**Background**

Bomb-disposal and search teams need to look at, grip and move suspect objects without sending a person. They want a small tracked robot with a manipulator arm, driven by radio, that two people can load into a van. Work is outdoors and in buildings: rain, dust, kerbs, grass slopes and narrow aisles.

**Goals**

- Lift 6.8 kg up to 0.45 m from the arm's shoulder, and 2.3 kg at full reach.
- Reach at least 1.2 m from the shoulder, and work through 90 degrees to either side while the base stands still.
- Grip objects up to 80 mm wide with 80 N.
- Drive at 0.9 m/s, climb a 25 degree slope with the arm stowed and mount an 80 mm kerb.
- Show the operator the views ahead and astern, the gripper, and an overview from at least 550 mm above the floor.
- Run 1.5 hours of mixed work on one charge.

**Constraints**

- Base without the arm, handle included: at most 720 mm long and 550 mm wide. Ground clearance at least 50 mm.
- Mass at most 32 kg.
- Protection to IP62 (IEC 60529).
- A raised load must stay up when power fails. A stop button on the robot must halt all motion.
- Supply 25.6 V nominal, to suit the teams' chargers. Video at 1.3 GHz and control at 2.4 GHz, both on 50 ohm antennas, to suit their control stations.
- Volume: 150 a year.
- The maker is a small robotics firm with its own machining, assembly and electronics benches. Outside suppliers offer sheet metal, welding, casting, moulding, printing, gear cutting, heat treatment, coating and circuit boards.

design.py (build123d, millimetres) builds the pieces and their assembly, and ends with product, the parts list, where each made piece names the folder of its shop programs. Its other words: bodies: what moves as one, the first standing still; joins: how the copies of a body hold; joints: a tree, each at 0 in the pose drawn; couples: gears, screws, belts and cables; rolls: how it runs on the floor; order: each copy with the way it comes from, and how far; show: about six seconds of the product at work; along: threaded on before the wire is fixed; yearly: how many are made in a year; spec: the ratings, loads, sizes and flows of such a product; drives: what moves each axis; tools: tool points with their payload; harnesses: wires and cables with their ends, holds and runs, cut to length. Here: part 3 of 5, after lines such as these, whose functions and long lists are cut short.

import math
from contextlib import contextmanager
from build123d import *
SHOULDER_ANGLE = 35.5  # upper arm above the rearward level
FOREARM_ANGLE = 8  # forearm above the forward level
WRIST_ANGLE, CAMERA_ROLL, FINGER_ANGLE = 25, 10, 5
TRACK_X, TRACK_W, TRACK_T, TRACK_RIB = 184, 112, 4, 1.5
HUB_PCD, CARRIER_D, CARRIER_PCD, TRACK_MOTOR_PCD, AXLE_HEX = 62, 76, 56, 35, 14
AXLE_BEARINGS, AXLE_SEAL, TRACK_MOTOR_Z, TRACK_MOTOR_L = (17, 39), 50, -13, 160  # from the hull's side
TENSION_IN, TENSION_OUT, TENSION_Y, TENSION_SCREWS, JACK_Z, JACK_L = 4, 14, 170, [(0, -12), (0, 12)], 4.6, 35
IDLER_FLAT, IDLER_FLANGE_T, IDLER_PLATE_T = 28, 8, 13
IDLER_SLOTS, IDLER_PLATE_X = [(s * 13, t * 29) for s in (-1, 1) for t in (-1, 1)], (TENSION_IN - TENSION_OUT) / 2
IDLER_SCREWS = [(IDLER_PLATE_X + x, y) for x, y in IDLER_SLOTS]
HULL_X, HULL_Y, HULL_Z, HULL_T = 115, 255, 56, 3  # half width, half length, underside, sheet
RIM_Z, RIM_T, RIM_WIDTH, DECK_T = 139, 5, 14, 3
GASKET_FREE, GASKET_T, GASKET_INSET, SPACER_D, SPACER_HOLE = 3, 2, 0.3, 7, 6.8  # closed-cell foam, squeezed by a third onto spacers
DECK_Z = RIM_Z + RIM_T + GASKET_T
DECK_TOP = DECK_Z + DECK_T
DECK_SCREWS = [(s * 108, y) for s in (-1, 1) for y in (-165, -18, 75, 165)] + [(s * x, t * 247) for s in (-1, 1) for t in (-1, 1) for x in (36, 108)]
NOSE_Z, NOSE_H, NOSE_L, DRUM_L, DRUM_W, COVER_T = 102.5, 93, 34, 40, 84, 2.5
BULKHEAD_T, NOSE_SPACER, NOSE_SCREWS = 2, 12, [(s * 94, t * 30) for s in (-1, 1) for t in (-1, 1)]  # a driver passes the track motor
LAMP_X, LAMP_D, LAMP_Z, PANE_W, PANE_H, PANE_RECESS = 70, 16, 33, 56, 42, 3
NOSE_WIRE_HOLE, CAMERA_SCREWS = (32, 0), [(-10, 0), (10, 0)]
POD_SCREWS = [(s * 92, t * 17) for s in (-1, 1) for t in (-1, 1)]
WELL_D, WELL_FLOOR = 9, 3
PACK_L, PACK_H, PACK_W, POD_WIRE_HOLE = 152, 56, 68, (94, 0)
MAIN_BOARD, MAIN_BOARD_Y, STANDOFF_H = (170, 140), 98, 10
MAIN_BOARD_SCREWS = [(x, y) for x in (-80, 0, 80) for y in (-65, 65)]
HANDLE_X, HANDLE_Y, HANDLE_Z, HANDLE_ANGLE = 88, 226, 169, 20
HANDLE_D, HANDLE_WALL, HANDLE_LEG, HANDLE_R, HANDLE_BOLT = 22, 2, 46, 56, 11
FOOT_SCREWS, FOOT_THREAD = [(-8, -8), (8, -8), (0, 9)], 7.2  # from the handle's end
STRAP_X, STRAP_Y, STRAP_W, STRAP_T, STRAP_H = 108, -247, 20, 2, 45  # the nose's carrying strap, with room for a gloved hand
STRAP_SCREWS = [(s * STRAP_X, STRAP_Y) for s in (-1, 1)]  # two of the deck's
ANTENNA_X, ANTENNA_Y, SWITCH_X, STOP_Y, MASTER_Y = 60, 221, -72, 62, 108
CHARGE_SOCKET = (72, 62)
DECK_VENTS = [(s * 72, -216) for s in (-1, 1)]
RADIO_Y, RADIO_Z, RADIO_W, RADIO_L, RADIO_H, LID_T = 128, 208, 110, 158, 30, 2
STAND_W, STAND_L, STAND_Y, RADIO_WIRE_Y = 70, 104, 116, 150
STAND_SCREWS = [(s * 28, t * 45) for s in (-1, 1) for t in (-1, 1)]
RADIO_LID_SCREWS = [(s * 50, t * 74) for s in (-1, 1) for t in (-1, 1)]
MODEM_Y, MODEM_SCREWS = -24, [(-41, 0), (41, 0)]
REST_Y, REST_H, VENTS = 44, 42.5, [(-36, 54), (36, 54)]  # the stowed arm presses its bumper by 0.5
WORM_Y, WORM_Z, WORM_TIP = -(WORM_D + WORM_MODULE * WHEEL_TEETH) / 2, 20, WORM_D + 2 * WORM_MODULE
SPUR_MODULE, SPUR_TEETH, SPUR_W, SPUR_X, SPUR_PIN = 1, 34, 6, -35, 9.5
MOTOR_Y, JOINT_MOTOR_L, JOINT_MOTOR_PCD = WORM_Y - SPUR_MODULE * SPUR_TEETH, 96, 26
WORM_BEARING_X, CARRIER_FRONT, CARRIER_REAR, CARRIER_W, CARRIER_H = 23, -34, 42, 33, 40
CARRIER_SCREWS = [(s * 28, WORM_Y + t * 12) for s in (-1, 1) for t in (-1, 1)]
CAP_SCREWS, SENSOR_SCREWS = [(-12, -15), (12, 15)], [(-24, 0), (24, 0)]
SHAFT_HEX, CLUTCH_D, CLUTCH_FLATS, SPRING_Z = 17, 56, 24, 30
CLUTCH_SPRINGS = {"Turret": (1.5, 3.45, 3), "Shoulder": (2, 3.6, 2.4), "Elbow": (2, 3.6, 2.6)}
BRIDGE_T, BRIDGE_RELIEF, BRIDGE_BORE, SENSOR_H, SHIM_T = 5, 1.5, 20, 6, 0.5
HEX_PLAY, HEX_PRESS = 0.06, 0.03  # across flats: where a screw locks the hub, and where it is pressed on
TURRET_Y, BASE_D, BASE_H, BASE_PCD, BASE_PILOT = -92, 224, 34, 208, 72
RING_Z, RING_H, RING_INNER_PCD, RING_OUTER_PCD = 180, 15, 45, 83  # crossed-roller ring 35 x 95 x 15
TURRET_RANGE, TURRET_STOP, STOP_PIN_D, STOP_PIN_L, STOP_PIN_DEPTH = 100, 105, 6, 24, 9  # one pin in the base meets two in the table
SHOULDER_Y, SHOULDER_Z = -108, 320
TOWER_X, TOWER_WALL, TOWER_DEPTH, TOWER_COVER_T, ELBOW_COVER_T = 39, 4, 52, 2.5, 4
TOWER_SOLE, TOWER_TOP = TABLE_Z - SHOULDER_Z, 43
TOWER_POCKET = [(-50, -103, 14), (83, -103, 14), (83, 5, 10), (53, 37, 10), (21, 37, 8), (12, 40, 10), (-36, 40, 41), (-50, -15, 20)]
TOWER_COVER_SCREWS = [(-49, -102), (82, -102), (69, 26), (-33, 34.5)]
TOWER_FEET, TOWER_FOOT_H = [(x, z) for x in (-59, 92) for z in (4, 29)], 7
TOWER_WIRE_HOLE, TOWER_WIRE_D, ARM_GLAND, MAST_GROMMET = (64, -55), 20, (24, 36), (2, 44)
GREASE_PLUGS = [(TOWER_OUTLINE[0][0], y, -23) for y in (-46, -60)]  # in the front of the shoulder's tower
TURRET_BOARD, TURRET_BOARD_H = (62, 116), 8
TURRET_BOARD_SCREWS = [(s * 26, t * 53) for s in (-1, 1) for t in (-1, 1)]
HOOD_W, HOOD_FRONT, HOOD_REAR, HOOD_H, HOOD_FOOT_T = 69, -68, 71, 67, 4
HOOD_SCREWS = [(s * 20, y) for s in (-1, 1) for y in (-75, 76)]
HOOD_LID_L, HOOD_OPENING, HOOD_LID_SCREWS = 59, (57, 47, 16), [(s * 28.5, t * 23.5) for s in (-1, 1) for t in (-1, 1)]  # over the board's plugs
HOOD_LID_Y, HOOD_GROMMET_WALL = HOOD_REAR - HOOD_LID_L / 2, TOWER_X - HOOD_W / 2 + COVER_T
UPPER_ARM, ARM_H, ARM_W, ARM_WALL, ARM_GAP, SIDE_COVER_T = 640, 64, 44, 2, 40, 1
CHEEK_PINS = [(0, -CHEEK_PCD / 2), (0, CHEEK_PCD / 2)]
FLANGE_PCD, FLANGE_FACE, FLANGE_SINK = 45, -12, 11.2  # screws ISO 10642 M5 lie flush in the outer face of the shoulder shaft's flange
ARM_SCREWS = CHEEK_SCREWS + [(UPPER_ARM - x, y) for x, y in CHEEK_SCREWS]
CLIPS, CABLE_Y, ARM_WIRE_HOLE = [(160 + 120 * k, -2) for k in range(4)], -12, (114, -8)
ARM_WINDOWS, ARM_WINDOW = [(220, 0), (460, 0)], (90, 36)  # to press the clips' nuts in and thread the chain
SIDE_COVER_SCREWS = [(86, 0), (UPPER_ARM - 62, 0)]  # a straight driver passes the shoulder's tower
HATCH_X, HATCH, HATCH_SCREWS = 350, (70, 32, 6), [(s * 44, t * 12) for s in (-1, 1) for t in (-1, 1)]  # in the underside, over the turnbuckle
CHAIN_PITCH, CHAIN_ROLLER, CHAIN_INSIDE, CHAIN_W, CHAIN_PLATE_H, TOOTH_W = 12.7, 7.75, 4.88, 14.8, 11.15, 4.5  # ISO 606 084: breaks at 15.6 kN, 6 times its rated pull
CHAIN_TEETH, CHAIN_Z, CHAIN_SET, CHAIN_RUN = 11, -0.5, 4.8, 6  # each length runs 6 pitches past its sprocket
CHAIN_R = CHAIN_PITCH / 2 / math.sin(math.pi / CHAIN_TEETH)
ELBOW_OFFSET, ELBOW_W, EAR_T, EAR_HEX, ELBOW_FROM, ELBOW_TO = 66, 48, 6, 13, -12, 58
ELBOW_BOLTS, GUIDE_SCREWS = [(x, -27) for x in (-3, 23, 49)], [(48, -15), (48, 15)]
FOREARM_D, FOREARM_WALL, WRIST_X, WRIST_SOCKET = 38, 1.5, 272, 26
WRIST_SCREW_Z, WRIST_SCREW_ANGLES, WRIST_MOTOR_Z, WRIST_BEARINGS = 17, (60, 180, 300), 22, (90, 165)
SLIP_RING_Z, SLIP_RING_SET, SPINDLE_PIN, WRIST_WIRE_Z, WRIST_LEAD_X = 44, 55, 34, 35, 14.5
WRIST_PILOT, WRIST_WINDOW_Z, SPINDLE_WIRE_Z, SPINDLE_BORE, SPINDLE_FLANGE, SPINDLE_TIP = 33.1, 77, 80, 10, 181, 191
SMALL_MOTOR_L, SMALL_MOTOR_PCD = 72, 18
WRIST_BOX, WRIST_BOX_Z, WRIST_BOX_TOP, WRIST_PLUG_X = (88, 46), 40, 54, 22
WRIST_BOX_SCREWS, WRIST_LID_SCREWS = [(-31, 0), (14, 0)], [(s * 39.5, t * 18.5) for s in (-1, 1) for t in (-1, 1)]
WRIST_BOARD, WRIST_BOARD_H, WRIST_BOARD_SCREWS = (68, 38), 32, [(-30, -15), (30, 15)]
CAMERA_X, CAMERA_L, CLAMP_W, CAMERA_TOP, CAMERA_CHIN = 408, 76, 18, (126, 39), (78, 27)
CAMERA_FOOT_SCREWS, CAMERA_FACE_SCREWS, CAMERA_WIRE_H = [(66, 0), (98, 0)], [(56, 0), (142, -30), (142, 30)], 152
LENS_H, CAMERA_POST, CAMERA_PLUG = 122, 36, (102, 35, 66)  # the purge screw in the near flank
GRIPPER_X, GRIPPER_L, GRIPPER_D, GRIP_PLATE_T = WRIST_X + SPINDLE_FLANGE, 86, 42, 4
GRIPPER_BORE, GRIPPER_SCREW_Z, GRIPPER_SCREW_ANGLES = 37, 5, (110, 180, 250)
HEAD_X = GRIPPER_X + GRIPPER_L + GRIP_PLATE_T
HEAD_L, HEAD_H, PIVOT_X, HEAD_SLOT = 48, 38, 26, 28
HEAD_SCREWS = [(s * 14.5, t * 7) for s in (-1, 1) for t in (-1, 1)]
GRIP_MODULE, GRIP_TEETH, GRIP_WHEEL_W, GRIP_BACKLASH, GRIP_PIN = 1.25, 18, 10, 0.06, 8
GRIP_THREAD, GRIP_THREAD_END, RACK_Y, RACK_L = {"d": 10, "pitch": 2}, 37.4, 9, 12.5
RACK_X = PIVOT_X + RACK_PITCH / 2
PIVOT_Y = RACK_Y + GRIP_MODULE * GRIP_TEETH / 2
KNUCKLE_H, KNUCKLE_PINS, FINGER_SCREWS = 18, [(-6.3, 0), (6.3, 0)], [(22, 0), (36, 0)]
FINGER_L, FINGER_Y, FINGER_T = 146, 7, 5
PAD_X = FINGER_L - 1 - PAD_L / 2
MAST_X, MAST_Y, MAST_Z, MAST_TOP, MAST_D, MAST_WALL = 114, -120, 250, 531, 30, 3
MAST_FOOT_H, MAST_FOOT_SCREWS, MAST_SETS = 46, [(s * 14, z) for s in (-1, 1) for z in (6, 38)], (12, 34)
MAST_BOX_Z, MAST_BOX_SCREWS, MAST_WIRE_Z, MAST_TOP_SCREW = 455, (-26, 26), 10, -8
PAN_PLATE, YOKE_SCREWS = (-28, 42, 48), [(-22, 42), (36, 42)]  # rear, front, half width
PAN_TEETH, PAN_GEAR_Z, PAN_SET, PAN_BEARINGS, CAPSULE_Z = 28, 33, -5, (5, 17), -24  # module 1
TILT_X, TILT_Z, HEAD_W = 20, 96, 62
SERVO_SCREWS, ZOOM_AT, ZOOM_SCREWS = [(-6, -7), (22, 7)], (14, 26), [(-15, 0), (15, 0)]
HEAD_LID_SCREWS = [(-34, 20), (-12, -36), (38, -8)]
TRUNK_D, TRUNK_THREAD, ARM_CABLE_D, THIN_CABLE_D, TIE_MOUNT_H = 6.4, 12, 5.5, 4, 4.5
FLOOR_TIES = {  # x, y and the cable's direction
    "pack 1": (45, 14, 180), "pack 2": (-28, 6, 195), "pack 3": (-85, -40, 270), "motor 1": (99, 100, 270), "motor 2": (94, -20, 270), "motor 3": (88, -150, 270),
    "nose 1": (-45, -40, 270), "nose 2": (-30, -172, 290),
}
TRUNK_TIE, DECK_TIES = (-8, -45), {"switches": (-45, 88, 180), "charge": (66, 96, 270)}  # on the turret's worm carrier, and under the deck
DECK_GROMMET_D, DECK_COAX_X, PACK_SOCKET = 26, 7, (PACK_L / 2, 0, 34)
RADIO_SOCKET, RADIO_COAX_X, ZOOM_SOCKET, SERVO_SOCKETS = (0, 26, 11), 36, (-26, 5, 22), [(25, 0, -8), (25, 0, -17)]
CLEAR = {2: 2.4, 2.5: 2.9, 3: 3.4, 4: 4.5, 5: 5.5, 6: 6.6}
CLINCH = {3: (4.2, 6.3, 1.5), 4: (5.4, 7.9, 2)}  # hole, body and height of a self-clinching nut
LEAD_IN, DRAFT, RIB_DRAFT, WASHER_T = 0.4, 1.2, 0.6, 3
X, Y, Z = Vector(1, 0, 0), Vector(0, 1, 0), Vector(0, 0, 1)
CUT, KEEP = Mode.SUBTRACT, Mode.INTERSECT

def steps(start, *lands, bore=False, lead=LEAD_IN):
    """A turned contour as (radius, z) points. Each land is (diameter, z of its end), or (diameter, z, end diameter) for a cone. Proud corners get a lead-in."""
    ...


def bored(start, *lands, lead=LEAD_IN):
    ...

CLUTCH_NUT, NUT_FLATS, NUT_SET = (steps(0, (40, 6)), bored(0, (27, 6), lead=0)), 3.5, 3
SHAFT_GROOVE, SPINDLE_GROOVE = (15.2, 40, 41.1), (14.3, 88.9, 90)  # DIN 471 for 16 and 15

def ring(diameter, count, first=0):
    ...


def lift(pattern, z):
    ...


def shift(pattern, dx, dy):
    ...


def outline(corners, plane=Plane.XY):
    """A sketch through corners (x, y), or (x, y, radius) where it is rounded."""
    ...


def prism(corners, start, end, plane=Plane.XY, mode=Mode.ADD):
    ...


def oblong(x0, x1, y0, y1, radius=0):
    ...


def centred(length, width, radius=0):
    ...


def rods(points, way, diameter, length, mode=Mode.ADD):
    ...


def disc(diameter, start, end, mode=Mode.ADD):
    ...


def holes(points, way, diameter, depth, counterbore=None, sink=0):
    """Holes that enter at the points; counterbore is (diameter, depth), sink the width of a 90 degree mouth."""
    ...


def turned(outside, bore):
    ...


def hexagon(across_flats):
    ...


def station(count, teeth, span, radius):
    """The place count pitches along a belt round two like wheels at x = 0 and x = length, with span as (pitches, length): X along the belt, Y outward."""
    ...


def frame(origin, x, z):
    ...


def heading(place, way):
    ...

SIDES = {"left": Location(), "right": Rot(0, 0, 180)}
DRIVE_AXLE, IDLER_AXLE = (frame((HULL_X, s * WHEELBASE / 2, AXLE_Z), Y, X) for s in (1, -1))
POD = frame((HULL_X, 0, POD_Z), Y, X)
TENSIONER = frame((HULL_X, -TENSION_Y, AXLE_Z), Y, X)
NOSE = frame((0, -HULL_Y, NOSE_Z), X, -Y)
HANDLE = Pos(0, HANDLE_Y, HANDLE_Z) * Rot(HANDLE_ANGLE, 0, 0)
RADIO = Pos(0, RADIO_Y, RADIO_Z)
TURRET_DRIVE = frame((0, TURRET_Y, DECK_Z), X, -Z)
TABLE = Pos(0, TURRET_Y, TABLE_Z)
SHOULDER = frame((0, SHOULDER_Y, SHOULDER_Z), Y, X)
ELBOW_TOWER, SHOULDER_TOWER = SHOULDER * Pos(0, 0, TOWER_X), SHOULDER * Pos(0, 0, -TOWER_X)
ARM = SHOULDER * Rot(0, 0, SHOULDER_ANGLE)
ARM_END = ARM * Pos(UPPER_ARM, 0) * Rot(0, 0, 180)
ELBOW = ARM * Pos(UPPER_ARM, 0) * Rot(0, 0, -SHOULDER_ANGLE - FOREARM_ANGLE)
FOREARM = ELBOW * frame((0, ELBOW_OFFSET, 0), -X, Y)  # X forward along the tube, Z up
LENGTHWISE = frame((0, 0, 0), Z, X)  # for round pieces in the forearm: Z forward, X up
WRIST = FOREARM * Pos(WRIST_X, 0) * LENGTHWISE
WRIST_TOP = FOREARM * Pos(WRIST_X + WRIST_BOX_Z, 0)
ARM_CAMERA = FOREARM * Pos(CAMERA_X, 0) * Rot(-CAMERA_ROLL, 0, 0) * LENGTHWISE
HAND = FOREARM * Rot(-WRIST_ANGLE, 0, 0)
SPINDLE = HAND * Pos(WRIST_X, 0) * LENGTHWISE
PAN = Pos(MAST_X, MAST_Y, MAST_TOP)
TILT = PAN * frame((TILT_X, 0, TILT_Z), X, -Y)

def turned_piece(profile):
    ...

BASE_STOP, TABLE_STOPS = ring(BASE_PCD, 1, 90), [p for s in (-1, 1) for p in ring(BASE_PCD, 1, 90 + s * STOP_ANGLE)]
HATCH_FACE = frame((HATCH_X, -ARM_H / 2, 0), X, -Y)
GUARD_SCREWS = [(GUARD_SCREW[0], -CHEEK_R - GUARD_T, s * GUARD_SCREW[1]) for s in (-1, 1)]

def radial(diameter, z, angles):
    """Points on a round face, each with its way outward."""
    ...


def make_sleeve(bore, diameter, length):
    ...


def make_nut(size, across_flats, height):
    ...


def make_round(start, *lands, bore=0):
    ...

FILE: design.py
def make_angle_sensor():
    with BuildPart() as sensor:
        disc(38, 0, SENSOR_H)
        prism(centred(56, 10, 4), 0, 3)
        disc(22.1, 0, SENSOR_H, CUT)
        disc(26.1, 2, 5, CUT)
        holes(lift(SENSOR_SCREWS, 0), Z, CLEAR[3], 3)
    return sensor.part


def make_keyed_rotor(bore, diameter, length, flat_at):
    with BuildPart() as rotor:
        add(make_sleeve(bore, diameter, length))
        add(Pos(0, 0, 2) * make_sleeve(bore, diameter + 4, 3))
        prism(oblong(flat_at, bore / 2 + 0.5, -4, 4), 0, length)
    return rotor.part


def make_slip_ring(rotor, diameter, length):
    with BuildPart() as case:
        add(make_sleeve(rotor + 0.1, diameter, length))
        disc(rotor + 4.1, 2, 5, CUT)
    return case.part


def make_lock_nut():
    with BuildPart() as nut:
        add(Rot(0, 0, 30) * make_nut(5, 8, 4.7))
        add(make_sleeve(5, 7.2, 6.2))
    return nut.part


def make_clinch_nut(size):
    hole, body, height = CLINCH[size]
    return turned_piece((steps(-0.9, (hole, 0), (body, height), lead=0), bored(-0.9, (size, height), lead=0)))


def make_spring_pin(diameter, length):  # as squeezed by its hole; free, it is 0.3 to 0.5 larger
    return make_round(-length / 2, (diameter, length / 2), bore=0.6 * diameter)


def make_disc_spring(thickness, height):
    with BuildPart() as spring:
        revolve(outline([(14.25, height - thickness), (CLUTCH_D / 2, 0), (CLUTCH_D / 2, thickness), (14.25, height)], Plane.XZ), Axis.Z)
    return spring.part


def make_circlip(groove_d):
    with BuildPart() as clip:
        add(make_sleeve(groove_d, groove_d + 4.4, 1))
        prism(oblong(-20, 0, -1, 1), 0, 1, mode=CUT)
    return clip.part


def make_chain():
    phase, run = (SHOULDER_ANGLE + FOREARM_ANGLE) * CHAIN_TEETH / 360, CHAIN_RUN * CHAIN_PITCH
    with BuildPart() as length:
        with BuildSketch(Plane.XY.offset(CHAIN_INSIDE / 2), Plane.XY.offset(-CHAIN_W / 2)):
            for radius, mode in ((CHAIN_R + CHAIN_PLATE_H / 2, Mode.ADD), (CHAIN_R - CHAIN_PLATE_H / 2, CUT)):
                Circle(radius, mode=mode)
                Rectangle(run + 8, 2 * radius, align=(Align.MIN, Align.CENTER), mode=mode)
        extrude(amount=(CHAIN_W - CHAIN_INSIDE) / 2)
        with Locations(*[(run + 9, side * CHAIN_R) for side in (-1, 1)]):  # anchors
            Box(10, 10, CHAIN_INSIDE)
    with BuildPart() as chain:
        for end, first in ((Location(), phase), (Pos(UPPER_ARM, 0) * Rot(0, 0, 180), phase + CHAIN_TEETH / 2)):
            add(end * length.part)
            with Locations(*[end * station(CHAIN_RUN - 1 - k + first % 1, CHAIN_TEETH, (CHAIN_RUN, run), CHAIN_R) for k in range(int(2 * CHAIN_RUN + CHAIN_TEETH / 2 + first % 1))]):
                Cylinder(CHAIN_ROLLER / 2, CHAIN_INSIDE)
        rods([(run + 12, side * CHAIN_R, 0) for side in (-1, 1)], X, 5, UPPER_ARM - 2 * (run + 12))
        # One turnbuckle between two lock nuts closes and tensions the loop; it lies under the hatch with the elbow as drawn
        for start, end in ((-25, -20.3), (-20, 20), (20.3, 25)):
            prism(shift(hexagon(8), -CHAIN_R, 0), HATCH_X + start, HATCH_X + end, Plane.YZ)
        rods([(HATCH_X - 21, -CHAIN_R, 0)], X, 7.4, 42)
    return chain.part


def make_unit(length, width, height, screws=()):
    """A boxed unit on z = 0, with M3 holes in its underside."""
    with BuildPart() as unit:
        prism(centred(length, width, 2), 0, height)
        if screws:
            holes(lift(screws, 0), Z, 3, 7)
    return unit.part


def make_battery():
    x, _, z = PACK_SOCKET
    with BuildPart() as pack:
        add(make_unit(PACK_L, PACK_H, PACK_W))
        prism(oblong(x - 6, x, -5.2, 5.2), z - 2.7, z + 2.7, mode=CUT)  # XT30
    return pack.part


def make_radio():
    x, y, z = RADIO_SOCKET
    with BuildPart() as radio:
        add(make_unit(92, 2 * y, 2 * z, MODEM_SCREWS))
        prism(oblong(x - 13, x + 13, y - 4.6, y), z - 2.4, z + 2.4, mode=CUT)
        rods([(s * RADIO_COAX_X, y, z) for s in (-1, 1)], Y, 6.3, 3)  # SMA
    return radio.part


def make_zoom_camera():
    x, y, z = ZOOM_SOCKET
    with BuildPart() as camera:
        add(make_unit(-2 * x, 28, 32, ZOOM_SCREWS))
        prism(oblong(x, x + 3, y - 1.7, y + 1.7), z - 4.5, z + 4.5, mode=CUT)
    return camera.part


def make_tie_mount():
    with BuildPart() as mount:
        prism(centred(19, 19, 2), 0, 1.5)
        prism(centred(10, 6), 0, TIE_MOUNT_H)
        prism(centred(4, 8), 1.5, 3.2, mode=CUT)
    return mount.part

def make_camera():
    with BuildPart() as camera:
        add(make_unit(28, 28, 20, CAMERA_SCREWS))
        disc(14, 20, 30)
        disc(17, 30, 38)
    return camera.part


def make_antenna(height):
    with BuildPart() as antenna:
        turned(steps(-12, (16, 0), (24, 22), (21, 84), (16, 100), (19, 114), (16, height - 20), (21, height), lead=0), [])
        fillet(antenna.edges().sort_by(Axis.Z)[-1], 7)
    return antenna.part


def make_grommet(wall, bore):
    return make_round(-wall - 1.5, (13, -wall), (10, 0), (13, 2), bore=bore)


def make_deck_grommet():
    with BuildPart() as grommet:
        turned(steps(-DECK_T - 2, (DECK_GROMMET_D + 4, -DECK_T), (DECK_GROMMET_D, 0), (DECK_GROMMET_D + 4, 2)), [])
        holes([(0, 0, 2)], -Z, 4.2, DECK_T + 4)
        holes([(s * DECK_COAX_X, 0, 2) for s in (-1, 1)], -Z, 1.8, DECK_T + 4)
    return grommet.part


def make_nose_strap():  # a blow bends it down, and it springs back; between its two screws it is too long to lie flat
    foot, lean = STRAP_X - 10, STRAP_T * (math.sqrt(2) - 1)
    under = [(HULL_X, 0), (foot, 0, 12), (foot - STRAP_H, STRAP_H, 10)]
    over = [(HULL_X, STRAP_T), (foot + lean, STRAP_T, 10), (foot + lean - STRAP_H, STRAP_H + STRAP_T, 12)]
    mirrored = lambda half: [(-x, *more) for x, *more in half]
    with BuildPart() as strap:
        prism(under + mirrored(under)[::-1] + mirrored(over) + over[::-1], -STRAP_W / 2, STRAP_W / 2, Plane.XZ)
        holes([(s * STRAP_X, 0, 0) for s in (-1, 1)], Z, CLEAR[4], STRAP_T)
    return strap.part


def make_gland():
    with BuildPart() as gland:
        turned(steps(-8, (12, 5.5), (16.7, 17), (16.7, 22, 12)), [])
        prism(hexagon(15), 0, 3.5)
        disc(ARM_CABLE_D, -8, 22, CUT)
    return gland.part


def make_trunk_bushing():  # its bore is the room of the trunk, whose wires are cast into it one by one
    with BuildPart() as bushing:
        turned(steps(-8, (TRUNK_THREAD, 0), (16, 5)), [])
        prism(hexagon(17), 0, 4)
        disc(TRUNK_D, -8, 5, CUT)
    return bushing.part


def make_cable_clip():
    eye = (-6, CABLE_Y - CLIPS[0][1], 5.2)
    with BuildPart() as clip:
        prism(oblong(-6, 6, eye[1], 5), 0, 1.6)
        rods([eye], X, 10, 12)
        holes([eye], X, ARM_CABLE_D, 12)
        disc(CLEAR[3], 0, 1.6, CUT)
    return clip.part


def make_angle_plug():
    with BuildPart() as plug:
        turned(steps(0, (15, 12), (13, 16), (16, 32), lead=1), [])
        rods([(0, 0, 24)], -X, 14, 26)
        rods([(0, 0, 24)], -X, 9, 42)
        disc(12, 0, 8, CUT)
    return plug.part


# ================================================================ assembly, step by step
# Machine screws go in with threadlocker, and outer faces that have no gasket are bedded in sealant; neither is drawn
PLACES, BODIES, JOINS, ORDER, TIES = {}, {"hull": []}, [], [[]], {}
FLIP, FROM_ABOVE = Rot(180, 0, 0), (0, 0, 100)


def copy_of(piece, place, body):
    PLACES.setdefault(piece, []).append(place)
    BODIES.setdefault(body, []).append(f"{piece}-{len(PLACES[piece])}")
    return BODIES[body][-1]


def step(copies, way, travel, **how):
    ORDER[-1].append({"put": copies, **({"from": way, "travel": travel} if ORDER[-1] and not {"path", "in_place"} & set(how) else {}), **how})


def fit(piece, place, body, way=Z, travel=60, join=None, **how):
    """Puts one copy in from the side way of its own frame. join is (word, copy, ...)."""
    copy = copy_of(piece, place, body)
    step([copy], heading(place, way), travel, **how)
    if join:
        JOINS.extend([copy, other, join[0]] for other in join[1:])
    return copy


def screws(piece, place, points, body, out=Z, travel=0, via=None):
    """Fasteners that bear at the points and have their heads toward out; via is the way on from there, in the product's frame."""
    copies = [copy_of(piece, place * Plane(p, z_dir=out).location, body) for p in points]
    travel = travel or float(piece.rpartition("x")[2]) + 3
    step(copies, heading(place, out), travel, **({"path": [heading(place, travel * out), via]} if via else {}))
    return copies


def unit(fixed, moving, place, bodies, way=Z, travel=30, turn=0):
    """Both parts of a bought unit in one step; the moving one stands at the angle turn."""
    copies = [copy_of(fixed, place, bodies[0]), copy_of(moving, place * Rot(0, 0, turn), bodies[1])]
    step(copies, heading(place, way), travel)
    return copies


def bearing(number, place, bodies, housing, way=Z, travel=30, shaft=None):
    outer, inner = unit(f"Bearing {number} outer ring", f"Bearing {number} inner ring", place, bodies, way, travel)
    JOINS.extend([ring_copy, mate, "press"] for ring_copy, mate in ((outer, housing), (inner, shaft)) if mate)
    return inner


def cross_pin(piece, place, z, body, *mates, **how):
    fit(piece, place * frame((0, 0, z), Y, X), body, travel=20, join=("press", *mates), **how)


def fit_gasket(piece, place, pattern, spacer="Spacer", body="hull", **how):
    fit(piece, place, body, **how)
    screws(spacer, place, lift(pattern, 0), body, travel=10)


def fit_tie(name, place, body, wall, **how):
    TIES[name] = fit("Tie mount", place, body, join=("glue", wall), **how), place


@contextmanager
def built_aside(name):
    ORDER.append([])
    yield
    steps_aside = ORDER.pop()
    ORDER[-1].append({"group": name, "steps": steps_aside})


@contextmanager
def group(name, way, travel, **how):
    with built_aside(name):
        yield
    step([f"@{name}"], way, travel, **how)


def fit_hull():
    pan = fit("Hull pan", Location(), "hull")
    bulkheads = [fit("Bulkhead", side * NOSE, "hull", join=("weld", pan)) for side in SIDES.values()]
    fit("Hull rim", Pos(0, 0, RIM_Z), "hull", join=("weld", pan, *bulkheads))
    for x, y in shift(MAIN_BOARD_SCREWS, 0, MAIN_BOARD_Y):
        fit("Standoff", Pos(x, y, HULL_Z), "hull", -Z, 20, ("press", pan))
    for name, (x, y, angle) in FLOOR_TIES.items():
        fit_tie(name, Pos(x, y, HULL_Z + HULL_T) * Rot(0, 0, angle), "hull", pan, path=[(-x / 5, 0, 100)])
    for side, bulkhead in zip(SIDES.values(), bulkheads):
        end = side * NOSE
        for x, y in POD_SCREWS:
            fit("Clinch nut M4", side * POD * Pos(x, y, -HULL_T) * FLIP, "hull", join=("press", pan), path=[heading(side, -20 * X), FROM_ABOVE])
        fit("Large grommet", side * POD * Pos(*POD_WIRE_HOLE), "hull", join=("snap", pan))
        fit("Thin grommet", end * Pos(*NOSE_WIRE_HOLE), "hull", join=("snap", bulkhead))
        fit("Camera", end, "hull")
        screws("Cap screw M3x8", end, lift(CAMERA_SCREWS, -BULKHEAD_T), "hull", -Z, 32, FROM_ABOVE)


def fit_end_covers():
    for name, side in zip(("nose", "tail"), SIDES.values()):
        end = side * NOSE
        face = end * Pos(0, 0, GASKET_T)
        fit_gasket("End gasket", end, NOSE_SCREWS, "Long spacer")
        with group(f"{name} cover", heading(end, Z), 60):
            cover = fit("End cover", face, "hull")
            fit("End window", face * Pos(0, 0, DRUM_L - PANE_RECESS), "hull", join=("glue", cover))
            for piece, x in (("Infrared lamp", -LAMP_X), ("White lamp", LAMP_X)):
                fit(piece, face * Pos(x, 0, LAMP_Z), "hull", join=("glue", cover))
        screws("Tapping screw 4.2x25", end, lift(NOSE_SCREWS, -BULKHEAD_T), "hull", -Z, 100, FROM_ABOVE)


def fit_axle(place, body, carrier_piece, axle_piece, capped=False):
    with group(body, heading(place, Z), 60):
        carrier = fit(carrier_piece, place, "hull")
        inners = [bearing("6003", place * Pos(0, 0, AXLE_BEARINGS[0]), ("hull", body), carrier, -Z)]
        fit("Axle spacer", place, body)
        inners.append(bearing("6003", place * Pos(0, 0, AXLE_BEARINGS[1]), ("hull", body), carrier))
        fit("Lip seal", place * Pos(0, 0, AXLE_SEAL), "hull", join=("press", carrier))
        fit(axle_piece, place, body, -Z, 100, ("press", *inners))
        if capped:
            fit("Bore cap", place, "hull", -Z, join=("press", carrier))


def fit_idler(side, body):
    place, block = side * IDLER_AXLE, side * TENSIONER
    fit("Tension block", block, "hull")
    screws("Cap screw M5x12", block, lift(TENSION_SCREWS, -HULL_T), "hull", -Z, 32, FROM_ABOVE)
    screws(f"Cap screw M5x{JACK_L}", place, [(IDLER_FLAT + JACK_L, 0, JACK_Z)], "hull", X)
    fit("Idler plate", place * Pos(IDLER_PLATE_X, 0, -HULL_T), "hull", join=("glue", "Hull pan-1"), path=[heading(place, -25 * Z), FROM_ABOVE])
    fit_axle(place, body, "Idler carrier", "Idler axle", True)
    screws("Washer", place, lift(IDLER_SCREWS, IDLER_FLANGE_T), "hull", travel=60)
    screws("Hex screw M5x20", place, lift(IDLER_SCREWS, IDLER_FLANGE_T + 1), "hull")  # an open spanner reaches them between hull and track


def fit_track_drive(place, body):
    with group(f"{body} motor", None, 0, path=[heading(place, -30 * Z), heading(place, -15 * X), FROM_ABOVE]):
        fit("Motor flange", place, "hull")
        unit("Track motor", "Track motor shaft", place * Pos(0, 0, TRACK_MOTOR_Z), ("hull", body), -Z)
        screws("Cap screw M4x12", place, lift(ring(TRACK_MOTOR_PCD, 4), -8), "hull")
    fit_axle(place, body, "Axle carrier", "Axle")
    screws("Hex screw M5x20", place, lift(ring(CARRIER_PCD, 4, 45), 6), "hull")


def fit_running_gear():
    for name, side in SIDES.items():
        fit_idler(side, f"{name} idler")
    for name, side in SIDES.items():
        fit_track_drive(side * DRIVE_AXLE, f"{name} wheel")
        wheels = {f"{name} {kind}": side * axle * Pos(0, 0, TRACK_X - HULL_X) for kind, axle in (("idler", IDLER_AXLE), ("wheel", DRIVE_AXLE))}
        with group(f"{name} track", heading(side, X), 130):  # the track slides onto the axles with both its sprockets in it
            for body, wheel in wheels.items():
                fit("Sprocket", wheel, body, travel=90)
                fit("Wheel hub", wheel, body)
                screws("Tapping screw 4.2x16", wheel, lift(ring(HUB_PCD, 5), 23), body)
            fit("Track", wheels[f"{name} idler"], "hull", in_place="wound")
        for body, wheel in wheels.items():
            fit("Wide washer", wheel * Pos(0, 0, 26), body)
            screws("Button screw M6x16", wheel, [(0, 0, 26 + WASHER_T)], body)


def fit_supply():
    board = Pos(0, MAIN_BOARD_Y, HULL_Z + STANDOFF_H)
    fit("Main board", board, "hull", travel=100)
    screws("Button screw M3x6", board, lift(MAIN_BOARD_SCREWS, 1.6), "hull")
    for side in SIDES.values():  # the packs stay in their pods, and are charged through the socket on the deck
        pod = side * POD * Pos(0, 0, GASKET_T)
        fit_gasket("Pod gasket", side * POD, POD_SCREWS)
        fit("Battery", pod, "hull", travel=130)
        fit("Battery pod", pod, "hull", travel=130)
        screws("Cap screw M4x12", pod, lift(POD_SCREWS, WELL_FLOOR), "hull")


def fit_clutch(name, place, output, turn):
    """Wheel and slip clutch, set on the bench and brought into mesh from the side."""
    at = lambda z: place * Pos(0, 0, z) * Rot(0, 0, turn)
    with group(f"{name.lower()} clutch", heading(place, Y), 40):
        hub = fit("Clutch hub", at(0), output)
        fit("Worm wheel", place * Pos(0, 0, WORM_Z), output)
        fit("Clutch cone", at(0), output)
        fit(f"{name} spring", at(SPRING_Z), output)
        nut = at(SPRING_Z + CLUTCH_SPRINGS[name][2])
        fit("Clutch nut", nut, output)
        screws("Set screw M3x6", nut, [((CLUTCH_FLATS - HEX_PLAY) / 2 + 6, 0, NUT_SET)], output, X)
    return hub


def fit_worm_set(place, name, body, outward, output, hub_turn=0):
    """The carrier with worm, gears, motor and clutch, built aside. It gives the clutch's hub."""
    motor = f"{name.capitalize()} motor"
    along = lambda x, y, z=X: place * frame((x, y, WORM_Z), Y, z)
    worm_body, rotor = f"{name} worm", f"{name} motor"
    with group(f"{name} worm set", heading(outward, Z), 70):
        carrier = fit("Worm carrier", place, body)
        front = bearing("7001", along(-31, WORM_Y), (body, worm_body), carrier, travel=80)
        worm = fit("Worm", along(0, WORM_Y), worm_body, travel=100, join=("press", front))
        bearing("7001", along(WORM_BEARING_X, WORM_Y), (body, worm_body), carrier, shaft=worm)
        fit("Shim ring", along(31, WORM_Y), body)  # chosen to take up the end play
        fit("Worm cap", along(CARRIER_REAR, WORM_Y), body)
        screws("Cap screw M3x10", along(CARRIER_REAR, WORM_Y), lift(CAP_SCREWS, 4), body)
        bearing("688", along(CARRIER_FRONT, MOTOR_Y), (body, rotor), carrier, -Z)  # keeps the spur gear's side load off the gearhead
        face, turn = along(-WORM_BEARING_X, MOTOR_Y, -X), 180 + 180 / SPUR_TEETH
        _, motor_shaft = unit(motor, f"{motor} shaft", face, (body, rotor), -Z, 40, turn)
        screws("Cap screw M3x12", face, lift(ring(JOINT_MOTOR_PCD, 4, 45), 7), body)
        for gear, shaft, turns_with in ((along(SPUR_X, WORM_Y, -X), worm, worm_body), (along(SPUR_X, MOTOR_Y, -X) * Rot(0, 0, turn), motor_shaft, rotor)):
            cross_pin("Spring pin 3x16", gear, SPUR_PIN, turns_with, fit("Spur gear", gear, turns_with), shaft)
        hub = fit_clutch(name.capitalize(), outward, output, hub_turn)
    return hub


def fit_sensor(name, place, shaft, body, output, turn=0):
    fit("Circlip 16", place * Pos(0, 0, SHAFT_GROOVE[1]) * Rot(0, 0, turn), output, join=("snap", shaft))
    bridge = fit("Sensor bridge", place * Pos(0, 0, CARRIER_H), body)
    if name != "turret":  # the turret's crossed rollers carry its wheel alone
        fit("Bridge bush", place * Pos(0, 0, CARRIER_H), body, join=("press", bridge))
    screws("Countersunk screw M4x10", place, lift(CARRIER_SCREWS, CARRIER_H + BRIDGE_T), body)
    sensor = place * Pos(0, 0, CARRIER_H + BRIDGE_T)
    unit("Angle sensor", "Angle sensor rotor", sensor, (body, output), turn=turn)
    screws("Button screw M3x6", sensor, lift(SENSOR_SCREWS, 3), body)


def fit_deck():
    top = Pos(0, 0, DECK_TOP)
    fit_gasket("Deck gasket", Pos(0, 0, RIM_Z + RIM_T), DECK_SCREWS)
    with group("deck", (0, 0, 1), 150):
        deck = fit("Deck", Pos(0, 0, DECK_Z), "hull")
        fit("Deck grommet", top * Pos(0, RADIO_WIRE_Y), "hull", join=("snap", deck))
        for side, name in ((-1, "Video"), (1, "Control")):
            fit_tie(name, frame((side * 34, RADIO_WIRE_Y + 30, DECK_Z), (side, 1, 0), -Z), "hull", deck)
        for name, (x, y, angle) in DECK_TIES.items():
            fit_tie(name, Pos(x, y, DECK_Z) * Rot(0, 0, angle) * FLIP, "hull", deck)
        hub = fit_worm_set(TURRET_DRIVE, "turret", "hull", TURRET_DRIVE, "turret")
        screws("Countersunk screw M4x8", TURRET_DRIVE, lift(CARRIER_SCREWS, -DECK_T), "hull", -Z)
        base = fit("Turret base", Pos(0, TURRET_Y, DECK_TOP), "hull")
        for x, y in BASE_STOP:
            fit("Spring pin 6x24", Pos(x, TURRET_Y + y, DECK_TOP + BASE_H - STOP_PIN_DEPTH + STOP_PIN_L / 2), "hull", join=("press", base))
        screws("Button screw M6x16", TURRET_DRIVE, lift(ring(BASE_PCD, 6, 30), 0), "hull")
        slewing = Pos(0, TURRET_Y, RING_Z)
        unit("Turret outer ring", "Turret inner ring", slewing, ("hull", "turret"))
        screws("Cap screw M4x16", slewing, lift(ring(RING_OUTER_PCD, 8), RING_H - 5), "hull")
        shaft = fit("Turret shaft", TURRET_DRIVE, "turret", -Z, 120, ("press", hub))
        with group("turntable", (0, 0, 1), 60):
            table = fit("Turntable", TABLE, "turret")
            for x, y in TABLE_STOPS:
                fit("Spring pin 6x24", TABLE * Pos(x, y, STOP_PIN_DEPTH - 11 - STOP_PIN_L / 2), "turret", -Z, join=("press", table))
        screws("Cap screw M4x25", TABLE, lift(ring(RING_INNER_PCD, 8), -4.5), "turret")
        fit_sensor("turret", TURRET_DRIVE, shaft, "hull", "turret")
        fit_tie("trunk", TURRET_DRIVE * Pos(*TRUNK_TIE, CARRIER_H), "hull", "Worm carrier-1")
        fit("Trunk bushing", TABLE, "turret")
        fit("Board tray", TABLE, "turret")
        fit("Turret board", TABLE * Pos(0, 0, TURRET_BOARD_H), "turret")
        screws("Cap screw M3x16", TABLE, lift(TURRET_BOARD_SCREWS, TURRET_BOARD_H + 1.6), "turret")
        with group("handle", (0, 0, 1), 60):
            fit("Handle", HANDLE, "hull")
            for s in (-1, 1):
                foot = HANDLE * Pos(s * HANDLE_X, 0)
                fit("Handle foot", foot, "hull", -Y, 30)
                screws("Cap screw M5x40", foot, [(s * 15, HANDLE_BOLT, 0)], "hull", s * X)
                fit("Lock nut", foot * Plane((-s * 15, HANDLE_BOLT, 0), z_dir=-s * X).location, "hull", travel=15)
        screws("Button screw M4x8", Pos(0, HANDLE_Y, DECK_Z), [(s * HANDLE_X + x, y, 0) for s in (-1, 1) for x, y in FOOT_SCREWS], "hull", -Z)
        with group("radio", (0, 0, 1), 60):
            fit("Radio case", RADIO, "hull")
            fit("Radio", RADIO * Pos(0, MODEM_Y, 2), "hull")
            screws("Button screw M3x6", RADIO, lift(shift(MODEM_SCREWS, 0, MODEM_Y), 0), "hull", -Z)
            fit("Radio stand", top * Pos(0, STAND_Y), "hull", -Z)
            screws("Tapping screw 4.2x16", Pos(0, STAND_Y, RADIO_Z), lift(STAND_SCREWS, 2), "hull")
        screws("Tapping screw 4.2x16", Pos(0, STAND_Y, DECK_Z), lift(STAND_SCREWS, 0), "hull", -Z)
        for piece, x, y in (("Video antenna", -ANTENNA_X, ANTENNA_Y), ("Control antenna", ANTENNA_X, ANTENNA_Y), ("Stop button", SWITCH_X, STOP_Y), ("Master switch", SWITCH_X, MASTER_Y), ("Charge socket", *CHARGE_SOCKET),
                            *[("Deck vent", *at) for at in DECK_VENTS]):
            fit(piece, top * Pos(x, y), "hull", travel=25)
            fit("Panel nut", Pos(x, y, DECK_Z) * FLIP, "hull")
    screws("Button screw M4x10", top, lift([p for p in DECK_SCREWS if p not in STRAP_SCREWS], 0), "hull")
    fit("Nose strap", top * Pos(0, STRAP_Y), "hull")
    screws("Button screw M4x12", top, lift(STRAP_SCREWS, STRAP_T), "hull")
    fit_gasket("Radio gasket", RADIO * Pos(0, 0, RADIO_H), RADIO_LID_SCREWS)
    lid = RADIO * Pos(0, 0, RADIO_H + GASKET_T)
    with group("radio lid", (0, 0, 1), 60):
        fit("Radio lid", lid, "hull")
        rest = fit("Arm rest", lid * Pos(0, REST_Y, LID_T), "hull")
        screws("Cap screw M5x12", lid, [(0, REST_Y, 0)], "hull", -Z)
        fit("Bumper", lid * Pos(0, REST_Y, LID_T + REST_H) * FLIP, "hull", -Z, join=("glue", rest))
        for x, y in VENTS:
            fit("Vent plug", lid * Pos(x, y, LID_T), "hull")
            fit("Panel nut", lid * Pos(x, y) * FLIP, "hull")
    screws("Button screw M3x10", lid, lift(RADIO_LID_SCREWS, LID_T), "hull")


def fit_upper_arm():
    root, hatch = SHOULDER * Rot(0, 0, -FOREARM_ANGLE), ARM * HATCH_FACE
    tube = fit("Upper arm", ARM, "upper arm")
    for x, y in CLIPS:
        to_window = min((window_x - x for window_x, _ in ARM_WINDOWS), key=abs)
        fit("Clinch nut M3", ARM * Pos(x, y, ARM_WALL - ARM_W / 2), "upper arm", join=("press", tube), path=[heading(ARM, move) for move in (5 * Z, to_window * X, -30 * Z)])
    for (x, y), out in zip(SIDE_COVER_SCREWS, (-X, X)):
        fit("Clinch nut M3", ARM * Pos(x, y, ARM_WALL - ARM_W / 2), "upper arm", join=("press", tube), path=[heading(ARM, move) for move in (5 * Z, 60 * out)])
    for x, y in HATCH_SCREWS:
        fit("Clinch nut M3", hatch * Pos(x, y, -ARM_WALL) * FLIP, "upper arm", join=("press", tube), path=[heading(hatch, move) for move in (-5 * Z, (-x, -y, 0), 30 * Z)])
    with group("drive cheek", heading(ARM, -X), 70):
        drive_cheek = fit("Drive cheek", ARM * FLIP, "upper arm")
        inner = bearing("6002", ARM * FLIP * Pos(0, 0, 11.5), ("upper arm", "chain shaft"), drive_cheek)
    cheeks = [fit("Arm cheek", place, "upper arm", -X) for place in (ARM, ARM_END, ARM_END * FLIP)]
    for side in (-1, 1):
        screws("Button screw M4x12", ARM, lift(ARM_SCREWS, side * ARM_W / 2), "upper arm", side * Z)
    fit("Chain sprocket", root, "chain shaft", -X)
    with group("chain shaft", heading(ARM, Z), 60):  # a stepped sleeve pushes its collar and the 6804's outer ring, and an anvil backs the 6002's inner ring
        shaft = fit("Chain shaft", root * Pos(0, 0, TOWER_X), "chain shaft", join=("press", inner))
        bearing("6804", ARM * Pos(0, 0, 13), ("upper arm", "chain shaft"), cheeks[0], -Z, 45, shaft)
    screws("Set screw M4x5", root, [(13.47, 0, CHAIN_SET)], "chain shaft", X)
    fit("Chain sprocket", ELBOW, "forearm", X)
    shaft = fit("Elbow shaft", ELBOW, "forearm")
    for place, housing in ((ARM_END, cheeks[1]), (ARM_END * FLIP, cheeks[2])):
        bearing("6002", place * Pos(0, 0, 13), ("upper arm", "forearm"), housing, shaft=shaft)
        fit("Spacer ring", place * Pos(0, 0, ARM_W / 2), "forearm")
    screws("Set screw M4x5", ELBOW, [(13.47, 0, CHAIN_SET)], "forearm", X)


def fit_shoulder_shaft():
    flange = fit("Shoulder shaft", SHOULDER_TOWER * Rot(0, 180, -SHOULDER_ANGLE), "upper arm")
    for x, y in CHEEK_PINS:
        fit("Spring pin 6x12", ARM * FLIP * Pos(x, y, ARM_W / 2 - 1), "upper arm", join=("press", flange, "Drive cheek-1"))
    screws("Countersunk screw M5x16", ARM * FLIP, lift(ring(FLANGE_PCD, 6), TOWER_X + FLANGE_FACE), "upper arm")


def fit_chain():
    near, hatch = -ARM_W / 2 - SIDE_COVER_T, ARM * HATCH_FACE
    fit("Chain", ARM * Pos(0, 0, CHAIN_Z), "upper arm", in_place="threaded")
    for end in (ARM, ARM_END * FLIP):
        fit("Chain guard", end, "upper arm", -X, 90)
        screws("Button screw M3x6", end, GUARD_SCREWS, "upper arm", -Y)
    fit("Chain hatch", hatch, "upper arm")
    screws("Button screw M3x6", hatch, lift(HATCH_SCREWS, SIDE_COVER_T), "upper arm")
    cover = fit("Chain cover", ARM * Pos(0, 0, near), "upper arm", path=[heading(ARM, move) for move in (-5 * Z, 100 * Y)])
    screws("Button screw M3x6", ARM, lift(SIDE_COVER_SCREWS, near), "upper arm", -Z)
    fit("Grommet", ARM * Pos(*ARM_WIRE_HOLE, near) * FLIP, "upper arm", join=("snap", cover))
    fit("Thin grommet", ARM * Pos(*ARM_WIRE_HOLE, ARM_W / 2), "upper arm", join=("snap", "Upper arm-1"))
    for x, y in CLIPS:
        fit("Cable clip", ARM * Pos(x, y, near) * Rot(0, 180, 0), "upper arm")
    screws("Button screw M3x8", ARM, lift(CLIPS, near - 1.6), "upper arm", -Z)


def fit_shoulder():
    fit("Hood gasket", TABLE, "turret")
    hood = fit("Board hood", TABLE, "turret", travel=80)
    screws("Button screw M3x10", TABLE, lift(HOOD_SCREWS, HOOD_FOOT_T), "turret")
    towers = (
        ("shoulder", SHOULDER_TOWER, SHOULDER_TOWER * Rot(0, 180, 0), -1, "Shoulder shaft-1", "upper arm", -SHOULDER_ANGLE),
        ("elbow", ELBOW_TOWER, ELBOW_TOWER, 1, "Chain shaft-1", "chain shaft", -FOREARM_ANGLE),
    )
    with group("shoulder", (0, 0, 1), 120):
        fit_upper_arm()
        for name, place, outward, side, shaft, output, turn in towers:
            with built_aside(f"{name} tower"):
                housing = fit(f"{name.capitalize()} tower", place, "turret")
                for cable, z in (("arm", 16), ("mast", 40)) if side > 0 else ():
                    fit_tie(cable, place * frame((TOWER_POCKET[1][0], -14, z), Y, -X), "turret", housing, path=[heading(place, (-5, 0, 60))])
                for z, way in ((-11, -Z), (-2, Z)):
                    bearing("6804", outward * Pos(0, 0, z), ("turret", output), housing, way, 60, shaft)
                hub = fit_worm_set(place * Pos(0, 0, min(side, 0) * CARRIER_H), name, "turret", outward, output, turn)
                JOINS.append([hub, shaft, "press"])
                screws("Countersunk screw M4x10", outward, lift(CARRIER_SCREWS, -TOWER_WALL), "turret", -Z)
        step(["@elbow tower"], heading(SHOULDER, Z), 80)  # the chain shaft's end stands on an anvil, through the open drive cheek
        fit_shoulder_shaft()
        step(["@shoulder tower"], heading(SHOULDER, -Z), 80)  # a forked anvil backs the drive cheek, where the chain will lie
        fit_chain()
        for name, _, outward, _, shaft, output, turn in towers:
            fit_sensor(name, outward, shaft, "turret", output, turn)
    screws("Cap screw M5x16", SHOULDER, [(x, TOWER_SOLE + TOWER_FOOT_H, s * (TOWER_X + z)) for x, z in TOWER_FEET for s in (-1, 1)], "turret", Y)
    for name, place, side in (("Shoulder", SHOULDER_TOWER, -1), ("Elbow", ELBOW_TOWER, 1)):  # each seals the way from the hood into its tower
        fit("Hood grommet", place * frame((*TOWER_WIRE_HOLE, 0), X, side * Z), "turret", join=("snap", f"{name} tower-1", hood), path=[heading(place, move) for move in (side * 10 * Z, 5 * Y, side * 60 * Z)])
    fit("Cable gland", ELBOW_TOWER * frame((ARM_GLAND[0], TOWER_TOP, ARM_GLAND[1]), X, Y), "turret")
    fit("Small grommet", ELBOW_TOWER * frame((MAST_GROMMET[0], TOWER_TOP, MAST_GROMMET[1]), X, Y), "turret", join=("snap", "Elbow tower-1"))


def fit_gripper():
    housing, head = HAND * Pos(GRIPPER_X, 0) * LENGTHWISE, HAND * Pos(HEAD_X, 0)
    plate = housing * Pos(0, 0, GRIPPER_L)
    screw = head * frame((0, 0, 0), Y, X)
    fit("Gripper plate", plate, "gripper")
    _, motor_shaft = unit("Small motor", "Small motor shaft", plate, ("gripper", "gripper screw"), -Z, turn=-90)
    screws("Cap screw M2x8", plate, lift(ring(SMALL_MOTOR_PCD, 3, 60), GRIP_PLATE_T), "gripper")
    fit("Thrust washer", screw, "gripper")
    fit("Gripper screw", screw, "gripper screw")
    cross_pin("Drive pin", screw, GRIP_PIN, "gripper screw", motor_shaft)  # tight in the shaft alone; its greased ends slide in the screw's slot
    with group("gripper head", heading(head, X), 60):  # the motor winds its screw into the rack
        body = fit("Gripper head", head, "gripper")
        fit("Thrust bush", screw * Pos(0, 0, PIVOT_X + HEAD_SLOT / 2), "gripper", join=("press", body), path=[heading(head, -12 * X), heading(head, 40 * Y)])
        fit("Support washer", screw * Pos(0, 0, GRIP_THREAD_END + 0.1), "gripper", X, 40)  # chosen from 0.7 to 1.3 thick, to leave the screw 0.1 to 0.2 of end play
        fit("Gripper rack", head * Pos(RACK_X, 0), "gripper rack", Y, 45)
    fit("Gripper housing", housing, "gripper", -Z, 90)
    screws("Cap screw M3x50", plate, lift(HEAD_SCREWS, GRIP_PLATE_T + HEAD_L - 9), "gripper")
    for side, name in ((1, "left finger"), (-1, "right finger")):
        pivot = head * Rot(90 - 90 * side, 0, 0) * Pos(PIVOT_X, PIVOT_Y) * Rot(0, 0, FINGER_ANGLE)
        with group(name, heading(head, side * Y), 40):
            knuckle = fit("Knuckle", pivot, name)
            wheel = fit("Finger wheel", pivot, name, -X, 30)
            for x, y in KNUCKLE_PINS:
                fit("Spring pin 3x16", pivot * Pos(x, y), name, join=("press", knuckle, wheel))
            finger = fit("Finger", pivot * frame((0, FINGER_Y + FINGER_T * (side > 0), 0), X, -side * Y), name, -side * Z)
            screws("Button screw M4x12", pivot, [(x, FINGER_Y + FINGER_T, 0) for x, _ in FINGER_SCREWS], name, Y)
            fit("Finger pad", pivot * frame((PAD_X, FINGER_Y, 0), X, -Y), name, join=("glue", finger))
        fit("Pivot pin", head * Pos(PIVOT_X, side * PIVOT_Y, -18), "gripper", join=("press", body))

def fit_forearm():
    with group("forearm", heading(FOREARM, X), 100):
        housing = fit("Wrist housing", WRIST, "forearm")
        bearing("6902", WRIST * Pos(0, 0, WRIST_BEARINGS[0]), ("forearm", "gripper"), housing, -Z, 110)
        fit("Camera clamp", ARM_CAMERA, "forearm", join=("clamp", housing))
        screws("Cap screw M4x20", ARM_CAMERA, [(-26, 11, -CLAMP_W / 2)], "forearm", Y)
        with group("spindle", heading(FOREARM, X), 160):
            spindle = fit("Wrist spindle", SPINDLE, "gripper")
            bearing("6902", WRIST * Pos(0, 0, WRIST_BEARINGS[1]), ("forearm", "gripper"), None, -Z, 150, spindle)
        fit("Circlip 15", SPINDLE * Pos(0, 0, SPINDLE_GROOVE[2] - 1), "gripper", -Z, 100, ("snap", spindle))
        unit("Slip ring", "Slip ring rotor", WRIST * Pos(0, 0, SLIP_RING_Z), ("forearm", "gripper"), -Z, 80, 180 - WRIST_ANGLE)
        screws("Set screw M4x5", WRIST, [(-21.5, 0, SLIP_RING_SET)], "forearm", -X)
        with group("wrist motor", heading(WRIST, -Z), 60):
            fit("Wrist mount", WRIST, "forearm")
            _, motor_shaft = unit("Small motor", "Small motor shaft", WRIST * Pos(0, 0, WRIST_MOTOR_Z), ("forearm", "gripper"), -Z, turn=-WRIST_ANGLE)
            screws("Cap screw M2x8", WRIST, lift(ring(SMALL_MOTOR_PCD, 3, 60), WRIST_SOCKET), "forearm")
        # The spindle is turned until this pin lies under the wire hole, and the pin is driven straight in
        cross_pin("Spring pin 2.5x10", SPINDLE, SPINDLE_PIN, "gripper", spindle, motor_shaft, path=[heading(SPINDLE, 11.2 * X), heading(WRIST, (2.3, 4.7, 0)), heading(WRIST, 30 * X)])
        with group("gripper", heading(FOREARM, X), 60):  # plugged to the wires that come out of the spindle
            fit_gripper()
        for at, out in radial(GRIPPER_D, SPINDLE_FLANGE + GRIPPER_SCREW_Z, GRIPPER_SCREW_ANGLES):
            screws("Button screw M4x8", SPINDLE, [at], "gripper", out)
        fit("Forearm", WRIST, "forearm", -Z, 90, ("glue", housing))  # with a retaining compound that lets go when warmed
        for at, out in radial(48, WRIST_SCREW_Z, WRIST_SCREW_ANGLES):
            screws("Button screw M4x12", WRIST, [at], "forearm", out)
        fit("Wrist box", WRIST_TOP, "forearm")
        screws("Button screw M3x8", WRIST_TOP, lift(WRIST_BOX_SCREWS, 28), "forearm")
        fit("Wrist board", WRIST_TOP * Pos(0, 0, WRIST_BOARD_H), "forearm")
        screws("Tapping screw 2.2x6.5", WRIST_TOP, lift(WRIST_BOARD_SCREWS, WRIST_BOARD_H + 1.6), "forearm")
        lid = WRIST_TOP * Pos(0, 0, WRIST_BOX_TOP)
        with group("wrist lid", heading(lid, Z), 50):
            fit("Wrist lid", lid, "forearm")
            fit("Wrist socket", lid * Pos(WRIST_PLUG_X, 0, 3), "forearm")
            fit("Panel nut", lid * Pos(WRIST_PLUG_X, 0) * FLIP, "forearm")
        screws("Tapping screw 2.9x9.5", lid, lift(WRIST_LID_SCREWS, 3), "forearm")
        fit("Wrist plug", lid * Pos(WRIST_PLUG_X, 0, 12), "forearm")
        fit("Elbow clamp", FOREARM, "forearm", -X, 80, ("clamp", "Forearm-1"))
        fit("Tube plug", FOREARM * frame((ELBOW_FROM, 0, 0), Z, -X), "forearm", join=("press", "Forearm-1"))
    for side in (-1, 1):
        fit("Elbow ear", ELBOW * Pos(0, 0, ELBOW_W / 2 if side > 0 else -ELBOW_W / 2 - EAR_T), "forearm", side * Z, join=("press", "Elbow shaft-1"))
        end = ELBOW * frame((0, 0, side * (ELBOW_W / 2 + EAR_T)), X, side * Z)
        fit("Wide washer", end, "forearm")
        screws("Button screw M6x16", end, [(0, 0, WASHER_T)], "forearm")
    screws("Cap screw M5x70", FOREARM, [(x, -ELBOW_W / 2 - EAR_T, z) for x, z in ELBOW_BOLTS], "forearm", -Y)
    for x, z in ELBOW_BOLTS:
        fit("Lock nut", FOREARM * frame((x, ELBOW_W / 2 + EAR_T, z), X, Y), "forearm")
    fit("Cable guide", FOREARM, "forearm")
    screws("Cap screw M3x12", FOREARM, lift(GUIDE_SCREWS, 29), "forearm")


def fit_arm_camera():
    lens = ARM_CAMERA * Pos(LENS_H, 0)
    with group("arm camera", heading(ARM_CAMERA, X), 80):
        shell = fit("Camera shell", ARM_CAMERA, "forearm")
        fit("Small grommet", ARM_CAMERA * Pos(CAMERA_WIRE_H, 0) * FLIP, "forearm", join=("snap", shell))
        screws("Tapping screw 2.9x9.5", ARM_CAMERA, [CAMERA_PLUG], "forearm", Y)
        fit("Camera", lens * Pos(0, 0, CAMERA_POST), "forearm")
        screws("Cap screw M3x40", lens, lift(CAMERA_SCREWS, 0), "forearm", -Z)
    screws("Tapping screw 2.9x13", ARM_CAMERA, lift(CAMERA_FOOT_SCREWS, 14 - CLAMP_W), "forearm", -Z, 30, heading(ARM_CAMERA, 120 * X))
    with group("camera face", heading(ARM_CAMERA, Z), 50):
        face = fit("Camera face", ARM_CAMERA * Pos(0, 0, CAMERA_L), "forearm")
        fit("Lens window", lens * Pos(0, 0, CAMERA_L + 3), "forearm", join=("glue", face))
        fit("White lamp", ARM_CAMERA * Pos(CAMERA_CHIN[0] + 6, 0, CAMERA_L + 4), "forearm", join=("glue", face))
    screws("Tapping screw 2.9x9.5", ARM_CAMERA, lift(CAMERA_FACE_SCREWS, CAMERA_L + 3), "forearm")


def fit_mast():
    foot, box = Pos(MAST_X, MAST_Y, MAST_Z), Pos(MAST_X, MAST_Y, MAST_BOX_Z)
    cover = ELBOW_TOWER * Pos(0, 0, TOWER_DEPTH)
    with group("mast", (1, 0, 0), 80):
        fit("Elbow cover", cover, "turret")
        fit("Mast foot", foot, "turret", X)
        screws("Button screw M4x10", cover, lift(shift(MAST_FOOT_SCREWS, MAST_Y - SHOULDER_Y, MAST_Z - SHOULDER_Z), 0), "turret", -Z)
    screws("Button screw M3x10", cover, lift(TOWER_COVER_SCREWS, ELBOW_COVER_T), "turret")
    fit("Mast", foot, "turret")
    screws("Set screw M4x5", foot, [(MAST_D / 2 + 5, 0, z) for z in MAST_SETS], "turret", X)
    with group("pan spindle", (0, 0, 1), 40):
        spindle = fit("Pan spindle", PAN, "turret")
        capsule = unit("Capsule slip ring", "Capsule slip ring rotor", PAN * Pos(0, 0, CAPSULE_Z), ("turret", "pan"), -Z)
        JOINS.append([capsule[0], spindle, "glue"])
    for side in (-1, 1):
        screws("Button screw M4x8", PAN, [(0, side * MAST_D / 2, MAST_TOP_SCREW)], "turret", side * Y)
    with group("mast box", (-1, 0, 0), 20):
        junction = fit("Mast box", box, "turret")
        fit("Small grommet", box * Pos(TOWER_X + MAST_GROMMET[1] - MAST_X, 0, -35) * FLIP, "turret", join=("snap", junction))
    screws("Cap screw M3x8", box, [(-19, 0, z) for z in MAST_BOX_SCREWS], "turret", -X)
    servo = PAN * Pos(0, -PAN_TEETH, PAN_GEAR_Z - 2)
    with group("pan plate", (0, 0, 1), 50):
        plate = fit("Pan plate", PAN, "pan")
        for z, way in zip(PAN_BEARINGS, (-Z, Z)):
            bearing("6802", PAN * Pos(0, 0, z), ("pan", "turret"), plate, way, shaft=spindle)
        drive = unit("Servo", "Servo shaft", servo, ("pan", "pan pinion"), turn=180 / PAN_TEETH)
        screws("Cap screw M2x8", servo, lift(SERVO_SCREWS, -27), "pan", -Z)
    fit("Pan gear", PAN * Pos(0, 0, PAN_GEAR_Z), "turret")
    screws("Set screw M4x5", PAN, [(12.5, 0, PAN_GEAR_Z + PAN_SET)], "turret", X)
    fit("Pan pinion", servo * Pos(0, 0, 2) * Rot(0, 0, 180 / PAN_TEETH), "pan pinion", join=("press", drive[1]))
    with group("mast head", (0, 0, 1), 60):
        shell = fit("Head shell", TILT, "tilt")
        fit("Lens window", TILT * frame((47, ZOOM_AT[1], 0), Y, X), "tilt", join=("glue", shell))
        zoom = TILT * Pos(*ZOOM_AT, 16) * FLIP
        fit("Zoom camera", zoom, "tilt")
        screws("Cap screw M3x8", zoom, lift(ZOOM_SCREWS, -4), "tilt", -Z)
        servo = TILT * Pos(0, 0, HEAD_W / 2 - 4) * Rot(0, 0, 180)
        drive = unit("Servo", "Servo shaft", servo, ("tilt", "pan"), -Z, 80)
        screws("Cap screw M2x8", servo, lift(SERVO_SCREWS, 2), "tilt")
        lid = fit("Head lid", TILT, "tilt", -Z)
        screws("Tapping screw 2.9x9.5", TILT, lift(HEAD_LID_SCREWS, 1.8 - HEAD_W / 2), "tilt", -Z)
        pivot = TILT * Pos(0, 0, -HEAD_W / 2 - 1) * FLIP
        trunnion = fit("Tilt trunnion", pivot, "tilt", join=("glue", lid))
        bearing("6801", pivot, ("pan", "tilt"), "Tilt cup-1", shaft=trunnion)
        cup = fit("Tilt cup", pivot, "pan")
        fit("Cable yoke", PAN, "pan", Y, join=("glue", cup))
        horn = fit("Tilt horn", TILT * Pos(0, 0, HEAD_W / 2 + 1), "pan", join=("press", drive[1]))
        fit("Drive yoke", PAN, "pan", -Y, join=("glue", horn))
    screws("Tapping screw 2.9x13", PAN, [(x, s * y, 4) for x, y in YOKE_SCREWS for s in (-1, 1)], "pan", -Z)


def fit_turret_covers():
    place = SHOULDER_TOWER * Pos(0, 0, -TOWER_DEPTH)
    cover = fit("Shoulder cover", place, "turret", -Z, 25)
    screws("Button screw M3x8", place, lift(TOWER_COVER_SCREWS, -TOWER_COVER_T), "turret", -Z)
    fit("Port plug", place * Pos(CARRIER_REAR - 4, -56, -5) * FLIP, "turret", join=("snap", cover))
    screws("Button screw M3x4", SHOULDER_TOWER, GREASE_PLUGS, "turret", -X)
    top, from_behind = TABLE * Pos(0, HOOD_LID_Y, HOOD_H), [(0, 0, 3), (0, 90, 0)]
    fit_gasket("Hood lid gasket", top, HOOD_LID_SCREWS, body="turret", path=from_behind)
    fit("Hood lid", top * Pos(0, 0, GASKET_T), "turret", path=from_behind)
    screws("Tapping screw 2.9x13", top, lift(HOOD_LID_SCREWS, GASKET_T + LID_T), "turret")


fit_hull()
fit_running_gear()
fit_supply()
fit_end_covers()
fit_deck()
fit_shoulder()
fit_forearm()
fit_arm_camera()
fit_mast()
fit_turret_covers()

# Rails: two packs of 25.6 V, each behind a 15 A fuse and a 30 A contactor of its own, feed +24V (track bridges, limited to 15 A each; turret bridge, 1.7 A).
# The controller precharges that rail, reads it back for a welded contact, and closes the second contactor only when the packs agree within 0.5 V.
# From either pack, through a diode and a 3 A fuse, the master switch feeds +12V (2 A: radio, hull cameras, lamps, coils) and the main board's +5V.
# The charge socket (4 A) reaches the packs through a 6.3 A fuse and a 10 A diode each. Turret and wrist board make their +5V with switching converters.
# +24V feeds +24V_BRAKE behind a 1 A fuse, and through a transistor and a 10 A fuse +24V_ARM
# (shoulder and elbow, 3.5 A each). That feeds +24V_WRIST behind 3 A (wrist and gripper, 0.64 A each) and +12V_ARM (2 A: servos, arm and mast cameras, arm lamp).
# The stop button opens COIL. Without the controller, this drops both contactors, shuts the bridges and the arm's transistor, and applies the track brakes;
# the radio and the hull's cameras stay on, and the bus a twisted pair.
# Each socket below lists its nets from pin 1, and is named for what it serves.
BUS = ["BUS_A", "BUS_B"]
VIDEO = {camera: [f"VIDEO_{camera}", f"SCREEN_{camera}"] for camera in ("FRONT", "REAR", "ARM", "MAST")}
TRUNK = ["+24V_ARM", "+24V_ARM", "GND", "GND", "+12V_ARM", "GND", *BUS, *VIDEO["ARM"], *VIDEO["MAST"]]
WRIST_BUS, MAST_BUS = ["+24V_WRIST", "GND", *BUS], ["+12V_ARM", "GND", *BUS, *VIDEO["MAST"]]


def joint_nets(axis):
    return [f"{axis}_A", f"{axis}_B", "+5V", "GND", f"{axis}_ANGLE"]


def small_motor_nets(axis):
    return [f"{axis}_A", f"{axis}_B", "+5V", "GND", f"{axis}_CLOCK", f"{axis}_DATA"]


def camera_nets(rail, camera, *lamps):
    return [rail, "GND", *VIDEO[camera], *[net for lamp in lamps for net in (rail, lamp)]]


def feedback_nets(side):
    return ["+24V_BRAKE", "BRAKE", "+5V", "GND", f"{side}_ENC_A", f"{side}_ENC_B"]
